**Kick-off: CAT40 holder for ER16 collets**

Job shops need a slim collet chuck holder that carries small drills, reamers, taps and end mills in machining centres. We plan 6,000 a year at a factory cost of 30 dollars or less. Customers supply collets, pull studs and cutters.

**It must fit**
- Spindle and changer to ASME B5.50, CAT40: 7:24 taper, 44.45 mm at the gauge line, 68.25 long; flange 63.5 across, 3.175 to 19.05 ahead of the line; groove 72.72 over 7.145 pins; key slots 16.38 wide, floors 22.61 and 25.02 from the axis (+0/-0.38).
- Pull stud: 5/8-11, full thread 28.4 deep or more.
- ER16 collets to ISO 15488: 8 degree seat, 16 at its mouth, 22 of room. The collet's head is 17 across. At nominal size its groove, 2.7 wide and 13.8 across, lies 3.6 to 6.3 ahead of the mouth.
- Spare nuts, M22x1.5, and a 25 mm spanner.

**It must do**
- Hold shanks of 1 to 10 mm, each collet closing by 1 mm, and free a wedged collet when undone.
- Hold 25 N m on a 10 mm shank when tightened to 55 N m.
- Stand 12 kN of drawbar pull and 1,000 N sideways at the front.
- Run at the spindles' 8,000 rpm, balanced to G2.5.
- Run out by 0.01 mm at most at the collet seat.
- Stand 70 +/-0.5 mm from the gauge line with a nominal collet, as in customers' tool tables.
- Reach 40 mm deep into a pocket 32 mm wide.
- Let the user set the cutter's depth over 15 mm with the cutter in place.
- Pass coolant at 20 bar, with 12 mm² open as far as the collet.
- Weigh 1.2 kg at most.

It lives among coolant and chips, and waits on open shelves between jobs.

## Design

## What the nose has to carry

The spindle, stud and collet fix most faces. My freedom lies in the nose, the nut's inside, the depth stop and the balance.

I take friction as 0.12. At 55 N m the nut's thread and cone resist with an effective arm of about 3.4 mm, so the thrust on the collet is 55 / 0.0034 = 16 kN. The 8 degree seat turns this into 16 / (sin 8° + 0.12 cos 8°), about 60 kN of squeeze. Three figures follow:

- Grip on a 10 mm shank: 60 kN x 0.12 x 5 mm = 36 N m. A shank dragged against the depth stop takes its share of the thrust: 16 / (sin 8° + 0.12 cos 8° + 0.12) leaves about 42 kN, or 25 N m.
- Drag on the depth stop: the closing collet pulls the shank back with up to 42 x 0.12 = 5 kN.
- Unbalance allowed: 2.5 mm/s / 838 rad/s x 1,000 g = 3 g mm.

## Choices that shape the holder

| Question | Chosen | Set aside, and why |
| --- | --- | --- |
| Taper and nose | one piece | a screwed-in nose adds a joint that eats into the 0.01 mm of run-out |
| Body blank | forging | 65 mm bar, 131 long, weighs 3.4 kg for a body under 1 kg; the cost aim speaks against it |
| Nut | plain hexagon | a ball-bearing ring would turn more torque into grip, but adds pieces and cost; 36 N m is enough, the 25 against the stop may not be |
| Freeing the collet | off-centre lip in the nut | a centred lip with the same catch needs a 14.65 bore, so a 17 head would have to close by 2.35 |
| Depth stop | screw with a closed tip | an open coolant bore of 4.2 would swallow the smallest shanks |
| Unequal key slots | balancing hole | evening up the floors would leave the standard's 0.38 tolerance |

The mass limit leaves room for a solid flange and taper, so I spend no machining on lightening them.

## A 28 mm nose that ends at 59.7

The nose is 28 across, the same as the nut, and meets the flange in a 5 mm fillet. It stays inside the 32 mm pocket.

The gauge length fixes its end. A nominal collet's head edge stands 6.3 ahead of the seat's mouth, and the nut's cone puts its face 4.0 ahead of that edge. With the mouth at 59.7 the face stands at 70.0.

Behind the M22 thread is a relief 3 wide and 19.7 across, where the grinding wheel runs out. Pull and bending together are worst at its front end. With the seat inside it, 181 mm² carries 16 kN at 88 MPa. Bending adds 1,000 N x 22.5 mm / 626 mm³ = 36 MPa. The wedge also stretches the wall ahead of the shoulder: 60 kN / 2π over about 47 mm² gives some 200 MPa of hoop stress. Hardened 42CrMo4 yields above 1,000.

At the rear, the ring where the stud thread begins has 317 mm². Even with the whole 12 kN on it, it sees 38 MPa.

## Getting the collet in and out

An 8 degree seat has a slope of 0.14, so a dirty collet sticks and the nut must pull it. The lip's bore is 16.65, set 1 mm off centre. The user tilts the collet so that its groove catches the high side, then pushes it straight, and the slit head closes by 0.35 to pass. On the high side the lip overlaps the head by 1.2 and clears the groove's floor by 0.4.

Closing a collet by 1 mm moves it 0.5 / tan 8° = 3.6 into the seat. The nut gains another 0.5 / tan 30° = 0.9 on the head. That is 4.4 in all, and the lip has 4.8 before it meets the body.

## Setting depth without shutting off the coolant

An M10 screw sits behind the seat. A long 4 mm key turns it through the stud's port with the cutter in place. With the cutter and collet out, a screwdriver reaches it through the nose.

Its tip stands 13 to 37 behind the nose's end. At 13 the screw still has 6 mm in the thread, 5 of it ahead of the end's chamfer. At 37 there are 3 mm left for the tap's lead.

Shanks up to 7 mm need the full depth. The tip can't enter their collets, which may reach back to 22, so they get 37 - 22 = 15; a thread 7 mm shorter would leave them 8. A thicker shank can shut off the coolant at the thread's mouth, at 32. The user's leaflet therefore limits the tip to 30 for shanks over 7 mm, which still gives them 17.

Coolant comes up a 4.2 bore (13.9 mm²) and leaves by a 4 mm cross hole with two mouths. A slot across the tip leads some of it under the shank to a drilled cutter, so the shank can't seal the way. The throat behind the seat is 10.8 wide, which leaves 91.6 - 78.5 = 13 mm² round a 10 mm shank; 10.5 would leave 8. This takes 1 mm off the seat's narrow end.

## Balance by a hole and an offset

The slots' floors differ by 2.35, which leaves 2.35 x 16.38 x 15.9 mm³ of steel at a radius of 23.7: 114 g mm. A hole 10 across and 9.1 deep in the shallow slot's floor takes out the same 114.

The nut's lip is off by 2 g mm. Milling the six flats 0.06 off centre cancels it.

## Pieces and how they are made

| Piece | Material | Process | What it asks of the shape |
| --- | --- | --- | --- |
| Body | 42CrMo4 | forged, turned from both ends, slotted, hardened, blackened, ground, balanced | draft and stock on the blank; 1 mm radii in the slot corners against quench cracks; a neck behind the flange and a thread relief for the wheels |
| Nut | 42CrMo4 | turned from bar, flats and lip milled, hardened, blackened, thread and cone ground | a relief ahead of the thread; flats that run out at 45 degrees |
| Stop screw | 42CrMo4 | turned and threaded from bar, drilled, slotted, broached, hardened, blackened | a relief where the broach's chips break off |

At 6,000 a year the body should repay a pair of forging dies. The nut and screw waste little bar, so they don't need any. One steel serves all three, and it hardens in oil, which is gentler on the slotted flange than water.

Seat and nose thread are ground in one holding, located from the taper. This is meant to hold the run-out target. Black oxide with a film of oil covers the faces that aren't ground.

No parts are bought in.

## Assembly

1. Wash, demagnetise and oil the pieces.
2. Run the stop screw in through the nose; its 10 mm thread passes the 10.8 throat.
3. Clamp a master collet and test bar with the nut, check run-out, then take all three off.
4. Screw the nut on loosely.

## Check against the brief

| Target | Verdict |
| --- | --- |
| CAT40 faces | met; slot floors at 22.5 and 24.85, inside tolerance |
| Stud thread 28.4 deep | met, 30 |
| Collet seat, M22 nut, 25 mm spanner | met; 32 deep, flats 24.9 |
| Shanks 1 to 10, closing 1 mm | met; at least 0.3 of nut travel to spare |
| Frees a wedged collet | to be tested |
| 25 N m on a 10 mm shank | 36 by estimate with the shank clear of the stop, but about 25 against it, so no margin is shown; to be tested |
| 12 kN and 1,000 N | met, by the stresses above |
| G2.5 at 8,000 rpm | to be tested on the balancer |
| Run-out 0.01 | to be tested |
| Gauge length 70 +/-0.5 | met, 70.0 |
| 40 deep in a 32 pocket | met; 28 across for 41 even with the nut fully in |
| 15 mm of depth setting | met for shanks that reach the stop, 17 over 7 mm and 15 for smaller ones; not met for small shanks that end inside the collet |
| Coolant, 12 mm² | met with the tip behind the collet, 13.9 in the screw's bore and 13 round a 10 mm shank; to be tested with the tip inside a collet, where an 8 mm shank's leaves only 11.8 round the tip and thinner ones less; if too little gets through, a second cross hole further back has to be worked out |
| 1.2 kg | met, about 1.0 |
| 30 dollars | not costed, so all three pieces must be priced before release; the forging, plain nut and three-piece layout serve it |

Weak spots I accept, except the first and the grip, which stay open:

- **Depth of small shanks.** The 7 mm tip can't follow them into the collet, so a small shank that ends inside it finds no stop. Can the buyer live with that? If not, the screw needs a thinner tip, though that still can't follow shanks thinner than itself.
- **Stop tip.** Beside the cross hole 12 mm² is left, so 5 kN gives about 420 MPa. Hardened to about 40 HRC the steel yields near 1,100.
- **Nut wall.** The 25 mm spanner leaves only 1.2 mm between flat and thread relief. The ring carries 16 kN over 141 mm², or 113 MPa; spanner wear there needs watching.
- **Grip.** Below about 38 N m on the nut, the 25 N m peak could slip a 10 mm shank. Against the stop it could do so even at 55; if the test confirms this, the nut needs the ball-bearing ring.
- **Nut balance.** A 0.03 error in the flats' offset brings back 1 g mm.
- **Coolant to drilled cutters.** The slot gives only 2.1 mm², and plain collets leak through their slits.
- **Rust.** Ground faces stay bright and need oil on the shelf.

design.py (build123d, millimetres) builds the pieces and their assembly, and ends with product, the parts list, where each made piece names the folder of its shop programs. Its other words: bodies: what moves as one, the first standing still; joints: a tree, each at 0 in the pose drawn; stops: copies that meet at the end of a range; order: each copy with the way it comes from, and how far; show: about six seconds of the product at work; stands: false if it is held, hung or bolted down; comes_out: pulls right out; part_of: the larger machine; yearly: how many are made in a year; spec: the ratings, loads, sizes and flows of such a product.

FILE: design.py
"""CAT40 ER16 collet chuck, gauge length 70, for 8000 rpm, as sold: collet and pull stud are the user's."""
from math import radians, sqrt, tan

from build123d import *


TAN30 = tan(radians(30))

# Body: z runs from the gauge line toward the nose, +x through the shallow slot.
# Taper, flange, changer groove and drive slots: ASME B5.50, CAT40
GAUGE_D, TAPER, TAIL_Z, TAIL_R = 44.45, 7 / 24, -68.25, 1
TAIL_D = GAUGE_D + TAPER * TAIL_Z
NECK_D, NECK_Z, NECK_R = 43.4, 1, 1
FLANGE_D, FLANGE_BACK, FLANGE_FRONT, FLANGE_CHAMFER = 63.5, 3.175, 19.05, 0.6
GROOVE_Z, ROOT_D, ROOT_W = (FLANGE_BACK + FLANGE_FRONT) / 2, 56.36, 3.75
PIN_D, OVER_PINS = 7.145, 72.72  # gauge pins in the 60 degree groove
VEE_APEX_D = OVER_PINS - 3 * PIN_D
VEE_W, VEE_FOOT_D = (FLANGE_D - VEE_APEX_D) * TAN30, VEE_APEX_D + ROOT_W / TAN30
SLOT_W, SLOT_R, SLOT_CHAMFER, FLOOR_CHAMFER, SHALLOW_FLOOR, DEEP_FLOOR = 16.38, 1, 0.8, 0.4, 24.85, 22.5
SLOT_LIP = sqrt(FLANGE_D ** 2 - SLOT_W ** 2) / 2
WALL_END, LEAD_IN = FLANGE_FRONT - GROOVE_Z - SLOT_CHAMFER, 3 * SLOT_CHAMFER  # the lead-ins run on past the flange
SLOT_WALL = [(-WALL_END - LEAD_IN, SLOT_W / 2 + LEAD_IN), (-WALL_END, SLOT_W / 2), (WALL_END, SLOT_W / 2),
             (WALL_END + LEAD_IN, SLOT_W / 2 + LEAD_IN)]
BALANCE_D = 10
BALANCE_DEPTH = 9.1  # makes up for the unequal slots
# Port for the pull stud: ASME B5.50, 5/8-11 UNC-2B behind a 60 degree centre
CENTRE_D, PILOT_D, PILOT_L = 17.4, 16.4, 4.78
STUD_D, STUD_PITCH, STUD_FULL_DEPTH, STUD_DRILL, STUD_DRILL_DEPTH = 15.875, 25.4 / 11, 30, 13.5, 44.5
STUD_DEPTH = STUD_FULL_DEPTH + 3 * STUD_PITCH  # with the tap's lead beyond the full thread
# Nose with the thread and collet seat of ISO 15488, ER16; here and in the nut, thread and cone are ground in one holding
NOSE_D, NOSE_R, SHOULDER_Z, SHOULDER_CHAMFER = 28, 5, 44.5, 1
THREAD_D, PITCH, RELIEF_D, RELIEF_W, RELIEF_R = 22, 1.5, 19.7, 3, 1
THREAD_CHAMFER = (THREAD_D - RELIEF_D) / 2
THREAD_Z = SHOULDER_Z + RELIEF_W + THREAD_CHAMFER / TAN30
NOSE_END, SEAT_D, SEAT_ANGLE, THROAT_D, THROAT_DEPTH = 59.7, 16, 8, 10.8, 32  # the throat takes a 10 shank with coolant round it
SEAT_L = (SEAT_D - THROAT_D) / 2 / tan(radians(SEAT_ANGLE))
STOP_D, STOP_PITCH, STOP_DEPTH, PASSAGE_D = 10, 1.5, 65, 8.5  # M10 for the stop screw, coolant passage

# Nut, ISO 15488 ER16 type A: z = 0 is its face, and depths count back from there.
NUT_D, NUT_L, NUT_FACE_D, NUT_CHAMFER, MOUTH_D = 28, 19, 21.5, 0.6, 13
NUT_AF, FLATS, FLAT_L = 24.9, 6, 9.5
NUT_BEVEL, RUN_OUT = (NUT_D - NUT_FACE_D) / 2 * TAN30, (NUT_D - NUT_AF) / 2
CONE_D = 12.4  # 30 degree cone for the collet's head, where it would meet the face
RECESS_D, CONE_DEPTH, LIP_FRONT, LIP_BACK = 18, 3, 4.3, 5.5
LIP_D, LIP_OFFSET, LIP_CHAMFER = 16.65, 1, 0.3  # off-centre lip that catches the collet's groove
FLATS_OFFSET = 0.06  # uneven flats balance the lip
NUT_RELIEF_D, NUT_RELIEF_R, RELIEF_BACK = 22.4, 0.5, LIP_BACK + RELIEF_W
MOUTH_L, CONE_BACK_D = (MOUTH_D - CONE_D) / 2 / TAN30, CONE_D + 2 * CONE_DEPTH * TAN30

# Stop screw: z = 0 is its closed tip, which the cutter's shank bears on. Coolant comes up its bore and leaves
# by a cross hole behind the tip; the slot leads it on under the shank of a drilled cutter.
STOP_L, STOP_CHAMFER, TIP_D, TIP_L, TIP_R = 25, 1, 7, 9, 0.5
STOP_BORE, OUTLET_D, OUTLET_DEPTH = 4.2, 4, 5
KEY_AF, KEY_DEPTH, KEY_MOUTH_D = 4.04, 6, 5.2  # ISO 4026 socket for a 4 key from the rear
KEY_RELIEF_D, KEY_RELIEF_W = 5, 1.5  # the broach's chips break off here
BLADE_W, BLADE_DEPTH = 0.7, 1.5  # slot for a 0.6 screwdriver from the nose

AXIS_HEIGHT, NUT_Z, NUT_TURN = 30.5, 66.8, 21
STOP_Z = NOSE_END - 28


def corner(sketch, d, z):
    """The corner of a half section at that diameter and height."""
    return sketch.vertices().sort_by_distance((d / 2, z))[0]


def half_section(*points, mode=Mode.ADD):
    """A turned outline through (diameter, z) points."""
    Polygon(*[(d / 2, z) for d, z in points], align=None, mode=mode)


def drill_point(d, z):
    """The 118 degree point that ends a hole drilled upward to z."""
    with Locations((0, 0, z)):
        Cone(d / 2, 0, d / 2 / tan(radians(59)), align=(Align.CENTER, Align.CENTER, Align.MIN), mode=Mode.SUBTRACT)


def make_body():
    with BuildPart() as body:
        with BuildSketch(Plane.XZ) as outside:
            half_section((0, TAIL_Z), (TAIL_D, TAIL_Z), (GAUGE_D, 0), (NECK_D, NECK_Z), (NECK_D, FLANGE_BACK),
                         (FLANGE_D, FLANGE_BACK), (FLANGE_D, FLANGE_FRONT), (NOSE_D, FLANGE_FRONT),
                         (NOSE_D, SHOULDER_Z), (RELIEF_D, SHOULDER_Z), (RELIEF_D, SHOULDER_Z + RELIEF_W),
                         (THREAD_D, THREAD_Z), (THREAD_D, NOSE_END), (0, NOSE_END))
            fillet(corner(outside, TAIL_D, TAIL_Z), TAIL_R)
            fillet(corner(outside, NECK_D, FLANGE_BACK), NECK_R)
            fillet(corner(outside, NOSE_D, FLANGE_FRONT), NOSE_R)
            fillet(corner(outside, RELIEF_D, SHOULDER_Z), RELIEF_R)
            chamfer([corner(outside, FLANGE_D, z) for z in (FLANGE_BACK, FLANGE_FRONT)], FLANGE_CHAMFER)
            chamfer(corner(outside, NOSE_D, SHOULDER_Z), SHOULDER_CHAMFER)
            chamfer(corner(outside, THREAD_D, NOSE_END), THREAD_CHAMFER)
            flank = [(ROOT_D, ROOT_W / 2), (VEE_FOOT_D, ROOT_W / 2), (FLANGE_D, VEE_W / 2)]
            half_section(*[(d, GROOVE_Z - w) for d, w in flank], *[(d, GROOVE_Z + w) for d, w in flank[::-1]],
                         mode=Mode.SUBTRACT)
        revolve(axis=Axis.Z)

        # Collet seat, stop screw's thread and coolant passage
        with Locations((0, 0, NOSE_END)):
            Hole(PASSAGE_D / 2)
            Hole(STOP_D / 2, STOP_DEPTH)
            CounterSinkHole(THROAT_D / 2, SEAT_D / 2, THROAT_DEPTH, 2 * SEAT_ANGLE)

        # Port for the pull stud
        with Locations(Plane((0, 0, TAIL_Z), z_dir=(0, 0, -1))):
            CounterSinkHole(PILOT_D / 2, CENTRE_D / 2, PILOT_L, 60)
            Hole(STUD_D / 2, STUD_DEPTH)
            Hole(STUD_DRILL / 2, STUD_DRILL_DEPTH)
        drill_point(STUD_DRILL, TAIL_Z + STUD_DRILL_DEPTH)

        # Drive slots with lead-ins for the keys, chamfered at the rim and the floor's front edge
        for way, floor in (1, SHALLOW_FLOOR), (-1, DEEP_FLOOR):
            with BuildPart(mode=Mode.SUBTRACT) as slot:
                with BuildSketch(Plane((way * floor, 0, GROOVE_Z), x_dir=(0, 0, 1), z_dir=(way, 0, 0))):
                    Polygon(*[(u, -v) for u, v in SLOT_WALL], *SLOT_WALL[::-1], align=None)
                extrude(amount=SLOT_W)
                fillet(slot.edges().group_by(Axis((0, 0, 0), (way, 0, 0)))[0].filter_by(Axis.Y, reverse=True), SLOT_R)
            with BuildSketch(Plane.XY.offset(FLANGE_FRONT - FLOOR_CHAMFER)), Locations((way * (floor + SLOT_W / 2), 0)):
                RectangleRounded(SLOT_W, SLOT_W - 2 * SLOT_CHAMFER, SLOT_R)
            extrude(amount=FLOOR_CHAMFER, taper=-45, mode=Mode.SUBTRACT)
        with BuildSketch(Plane.XY.offset(FLANGE_FRONT)), PolarLocations(SLOT_LIP, 2):
            Trapezoid(SLOT_W + 4 * SLOT_CHAMFER, 2 * SLOT_CHAMFER, 45, rotation=90)
        extrude(amount=FLANGE_BACK - FLANGE_FRONT, mode=Mode.SUBTRACT)

        # Balancing hole in the shallow slot
        with Locations(Plane((SHALLOW_FLOOR, 0, GROOVE_Z), z_dir=(1, 0, 0))):
            Hole(BALANCE_D / 2, BALANCE_DEPTH)
    return body.part


def make_nut():
    with BuildPart() as nut:
        with BuildSketch(Plane.XZ) as section:
            half_section((MOUTH_D, 0), (NUT_FACE_D, 0), (NUT_D, -NUT_BEVEL), (NUT_D, -NUT_L), (THREAD_D, -NUT_L),
                         (THREAD_D, -RELIEF_BACK), (NUT_RELIEF_D, -RELIEF_BACK), (NUT_RELIEF_D, -LIP_BACK),
                         (MOUTH_D, -LIP_BACK), (MOUTH_D, -LIP_FRONT), (RECESS_D, -LIP_FRONT),
                         (RECESS_D, -CONE_DEPTH), (CONE_BACK_D, -CONE_DEPTH), (MOUTH_D, -MOUTH_L))
            fillet(corner(section, NUT_RELIEF_D, -LIP_BACK), NUT_RELIEF_R)
            chamfer(corner(section, NUT_D, -NUT_L), NUT_CHAMFER)
            chamfer(corner(section, THREAD_D, -NUT_L), (NUT_RELIEF_D - THREAD_D) / 2)
        revolve(axis=Axis.Z)

        # Off-centre bore of the lip, with a lead-in for the collet's head
        with Locations(Plane((LIP_OFFSET, 0, -LIP_BACK), z_dir=(0, 0, -1))):
            CounterSinkHole(LIP_D / 2, LIP_D / 2 + LIP_CHAMFER, LIP_BACK - LIP_FRONT, 90)

        # Flats for a 25 spanner, running out at 45 degrees
        with BuildSketch(Plane.XZ):
            half_section((NUT_AF, 0), (NUT_AF, -FLAT_L), (NUT_AF + 4 * RUN_OUT, -FLAT_L - 2 * RUN_OUT), (NUT_AF + 4 * RUN_OUT, 0))
        flat = extrude(amount=NUT_D / 4, both=True, mode=Mode.PRIVATE)
        with Locations((FLATS_OFFSET, 0)), PolarLocations(0, FLATS):
            add(flat, mode=Mode.SUBTRACT)
    return nut.part


def make_stop_screw():
    with BuildPart() as screw:
        with BuildSketch(Plane.XZ) as section:
            half_section((0, 0), (TIP_D, 0), (TIP_D, -TIP_L), (STOP_D, -TIP_L), (STOP_D, -STOP_L), (0, -STOP_L))
            chamfer([corner(section, STOP_D, z) for z in (-TIP_L, -STOP_L)], STOP_CHAMFER)
            fillet([corner(section, TIP_D, z) for z in (0, -TIP_L)], TIP_R)
        revolve(axis=Axis.Z)

        # Coolant bore and cross hole
        rear = Plane((0, 0, -STOP_L), z_dir=(0, 0, -1))
        with Locations(rear):
            CounterSinkHole(STOP_BORE / 2, KEY_MOUTH_D / 2, STOP_L - OUTLET_DEPTH, 90)
        drill_point(STOP_BORE, -OUTLET_DEPTH)
        with Locations(Plane.YZ * Pos(0, -OUTLET_DEPTH)):
            Hole(OUTLET_D / 2)

        # Socket with its relief, and the slot
        with BuildSketch(rear):
            RegularPolygon(KEY_AF / 2, 6, major_radius=False)
        extrude(amount=-KEY_DEPTH, mode=Mode.SUBTRACT)
        with BuildSketch(rear.offset(-KEY_DEPTH)):
            Circle(KEY_RELIEF_D / 2)
        extrude(amount=-KEY_RELIEF_W, mode=Mode.SUBTRACT)
        with BuildSketch():
            Rectangle(BLADE_W, STOP_D)
        extrude(amount=-BLADE_DEPTH, mode=Mode.SUBTRACT)
    return screw.part


if __name__ == "__main__":
    lying = Pos(0, 0, AXIS_HEIGHT) * Rot(0, -90, 0)
    assembly = Compound(children=[
        lying * make_body(),  # Body-1
        lying * Pos(0, 0, NUT_Z) * Rot(0, 0, NUT_TURN) * make_nut(),  # Nut-1
        lying * Pos(0, 0, STOP_Z) * make_stop_screw(),  # Stop screw-1
    ])


def on_axis(z):
    return [-z, 0, AXIS_HEIGHT]


def thread(male, d, pitch, start, end):
    return {"male": male, "d": d, "pitch": pitch, "from": [0, 0, start], "to": [0, 0, end]}


STEEL = "alloy steel 42CrMo4"
NUT_HOME = (NUT_Z - LIP_BACK - NOSE_END) / PITCH * 360
NUT_OFF = (NUT_Z - NUT_L - NOSE_END) / PITCH * 360
STOP_HOME = (STOP_Z - STOP_L - NOSE_END + STOP_DEPTH) / STOP_PITCH * 360
STOP_OFF = (STOP_Z - STOP_L - NOSE_END + THROAT_DEPTH) / STOP_PITCH * 360

product = {
    "name": "CAT40 ER16 collet chuck",
    "yearly": 6000,
    "part_of": "machining centre",
    "stands": False,
    "pieces": {
        "Body": {"folder": "body", "material": STEEL, "finish": "ground steel", "inside": "blackened steel", "threads": [
            thread(True, THREAD_D, PITCH, NOSE_END, SHOULDER_Z + RELIEF_W),
            thread(False, STOP_D, STOP_PITCH, NOSE_END - THROAT_DEPTH, NOSE_END - STOP_DEPTH),
            thread(False, STUD_D, STUD_PITCH, TAIL_Z + PILOT_L, TAIL_Z + STUD_DEPTH)]},
        "Nut": {"folder": "nut", "material": STEEL, "finish": "blackened steel",
                "threads": [thread(False, THREAD_D, PITCH, -NUT_L, -RELIEF_BACK)]},
        "Stop screw": {"folder": "stop_screw", "material": STEEL, "finish": "blackened steel",
                       "threads": [thread(True, STOP_D, STOP_PITCH, -TIP_L, -STOP_L)]},
    },
    "bodies": {"holder": ["Body-1"], "nut": ["Nut-1"], "stop": ["Stop screw-1"]},
    "joints": [  # both threads lock themselves; collet and cutter preload them in use
        {"name": "clamp", "type": "screw", "on": "holder", "moves": "nut", "at": on_axis(NOSE_END), "axis": [1, 0, 0],
         "pitch": PITCH, "range": [NUT_OFF, NUT_HOME], "comes_out": True},
        {"name": "length", "type": "screw", "on": "holder", "moves": "stop", "at": on_axis(STOP_Z), "axis": [1, 0, 0],
         "pitch": STOP_PITCH, "range": [STOP_OFF, STOP_HOME], "comes_out": True},
    ],
    "stops": [{"joint": "clamp", "at": NUT_HOME, "between": ["Nut-1", "Body-1"]},  # empty; in use the collet stops it sooner
              {"joint": "length", "at": STOP_HOME, "between": ["Stop screw-1", "Body-1"]}],
    "order": [
        {"put": ["Body-1"]},
        {"put": ["Stop screw-1"], "from": [-1, 0, 0], "travel": 55},
        {"put": ["Nut-1"], "from": [-1, 0, 0], "travel": 20},
    ],
    "show": [
        {"move": {"clamp": NUT_OFF}, "seconds": 2},
        {"move": {"length": -1440}, "seconds": 1.5},
        {"move": {"clamp": NUT_HOME}, "seconds": 2.5},
    ],
    "spec": {
        "size": [NUT_Z - TAIL_Z, FLANGE_D, None],
        "grams": 1000,
        "mates": [["Body-1", "CAT40 holder"], ["Body-1", "ER16 chuck"], ["Nut-1", "ER16 nut"]],
        # Drawbar pull, side force of the cut, and the spanner
        "loads": [{"on": "Body-1", "newtons": 12000, "way": [1, 0, 0], "at": on_axis(TAIL_Z + STUD_FULL_DEPTH / 2)},
                  {"on": "Nut-1", "newtons": 1000, "way": [0, 1, 0], "at": on_axis(NUT_Z)},
                  {"joint": "clamp", "newton_metres": 55}],
        "flows": [{"of": "coolant", "bar": 20, "in": on_axis(TAIL_Z + 1), "out": on_axis(NUT_Z - 1), "bore": OUTLET_D}],
    },
}
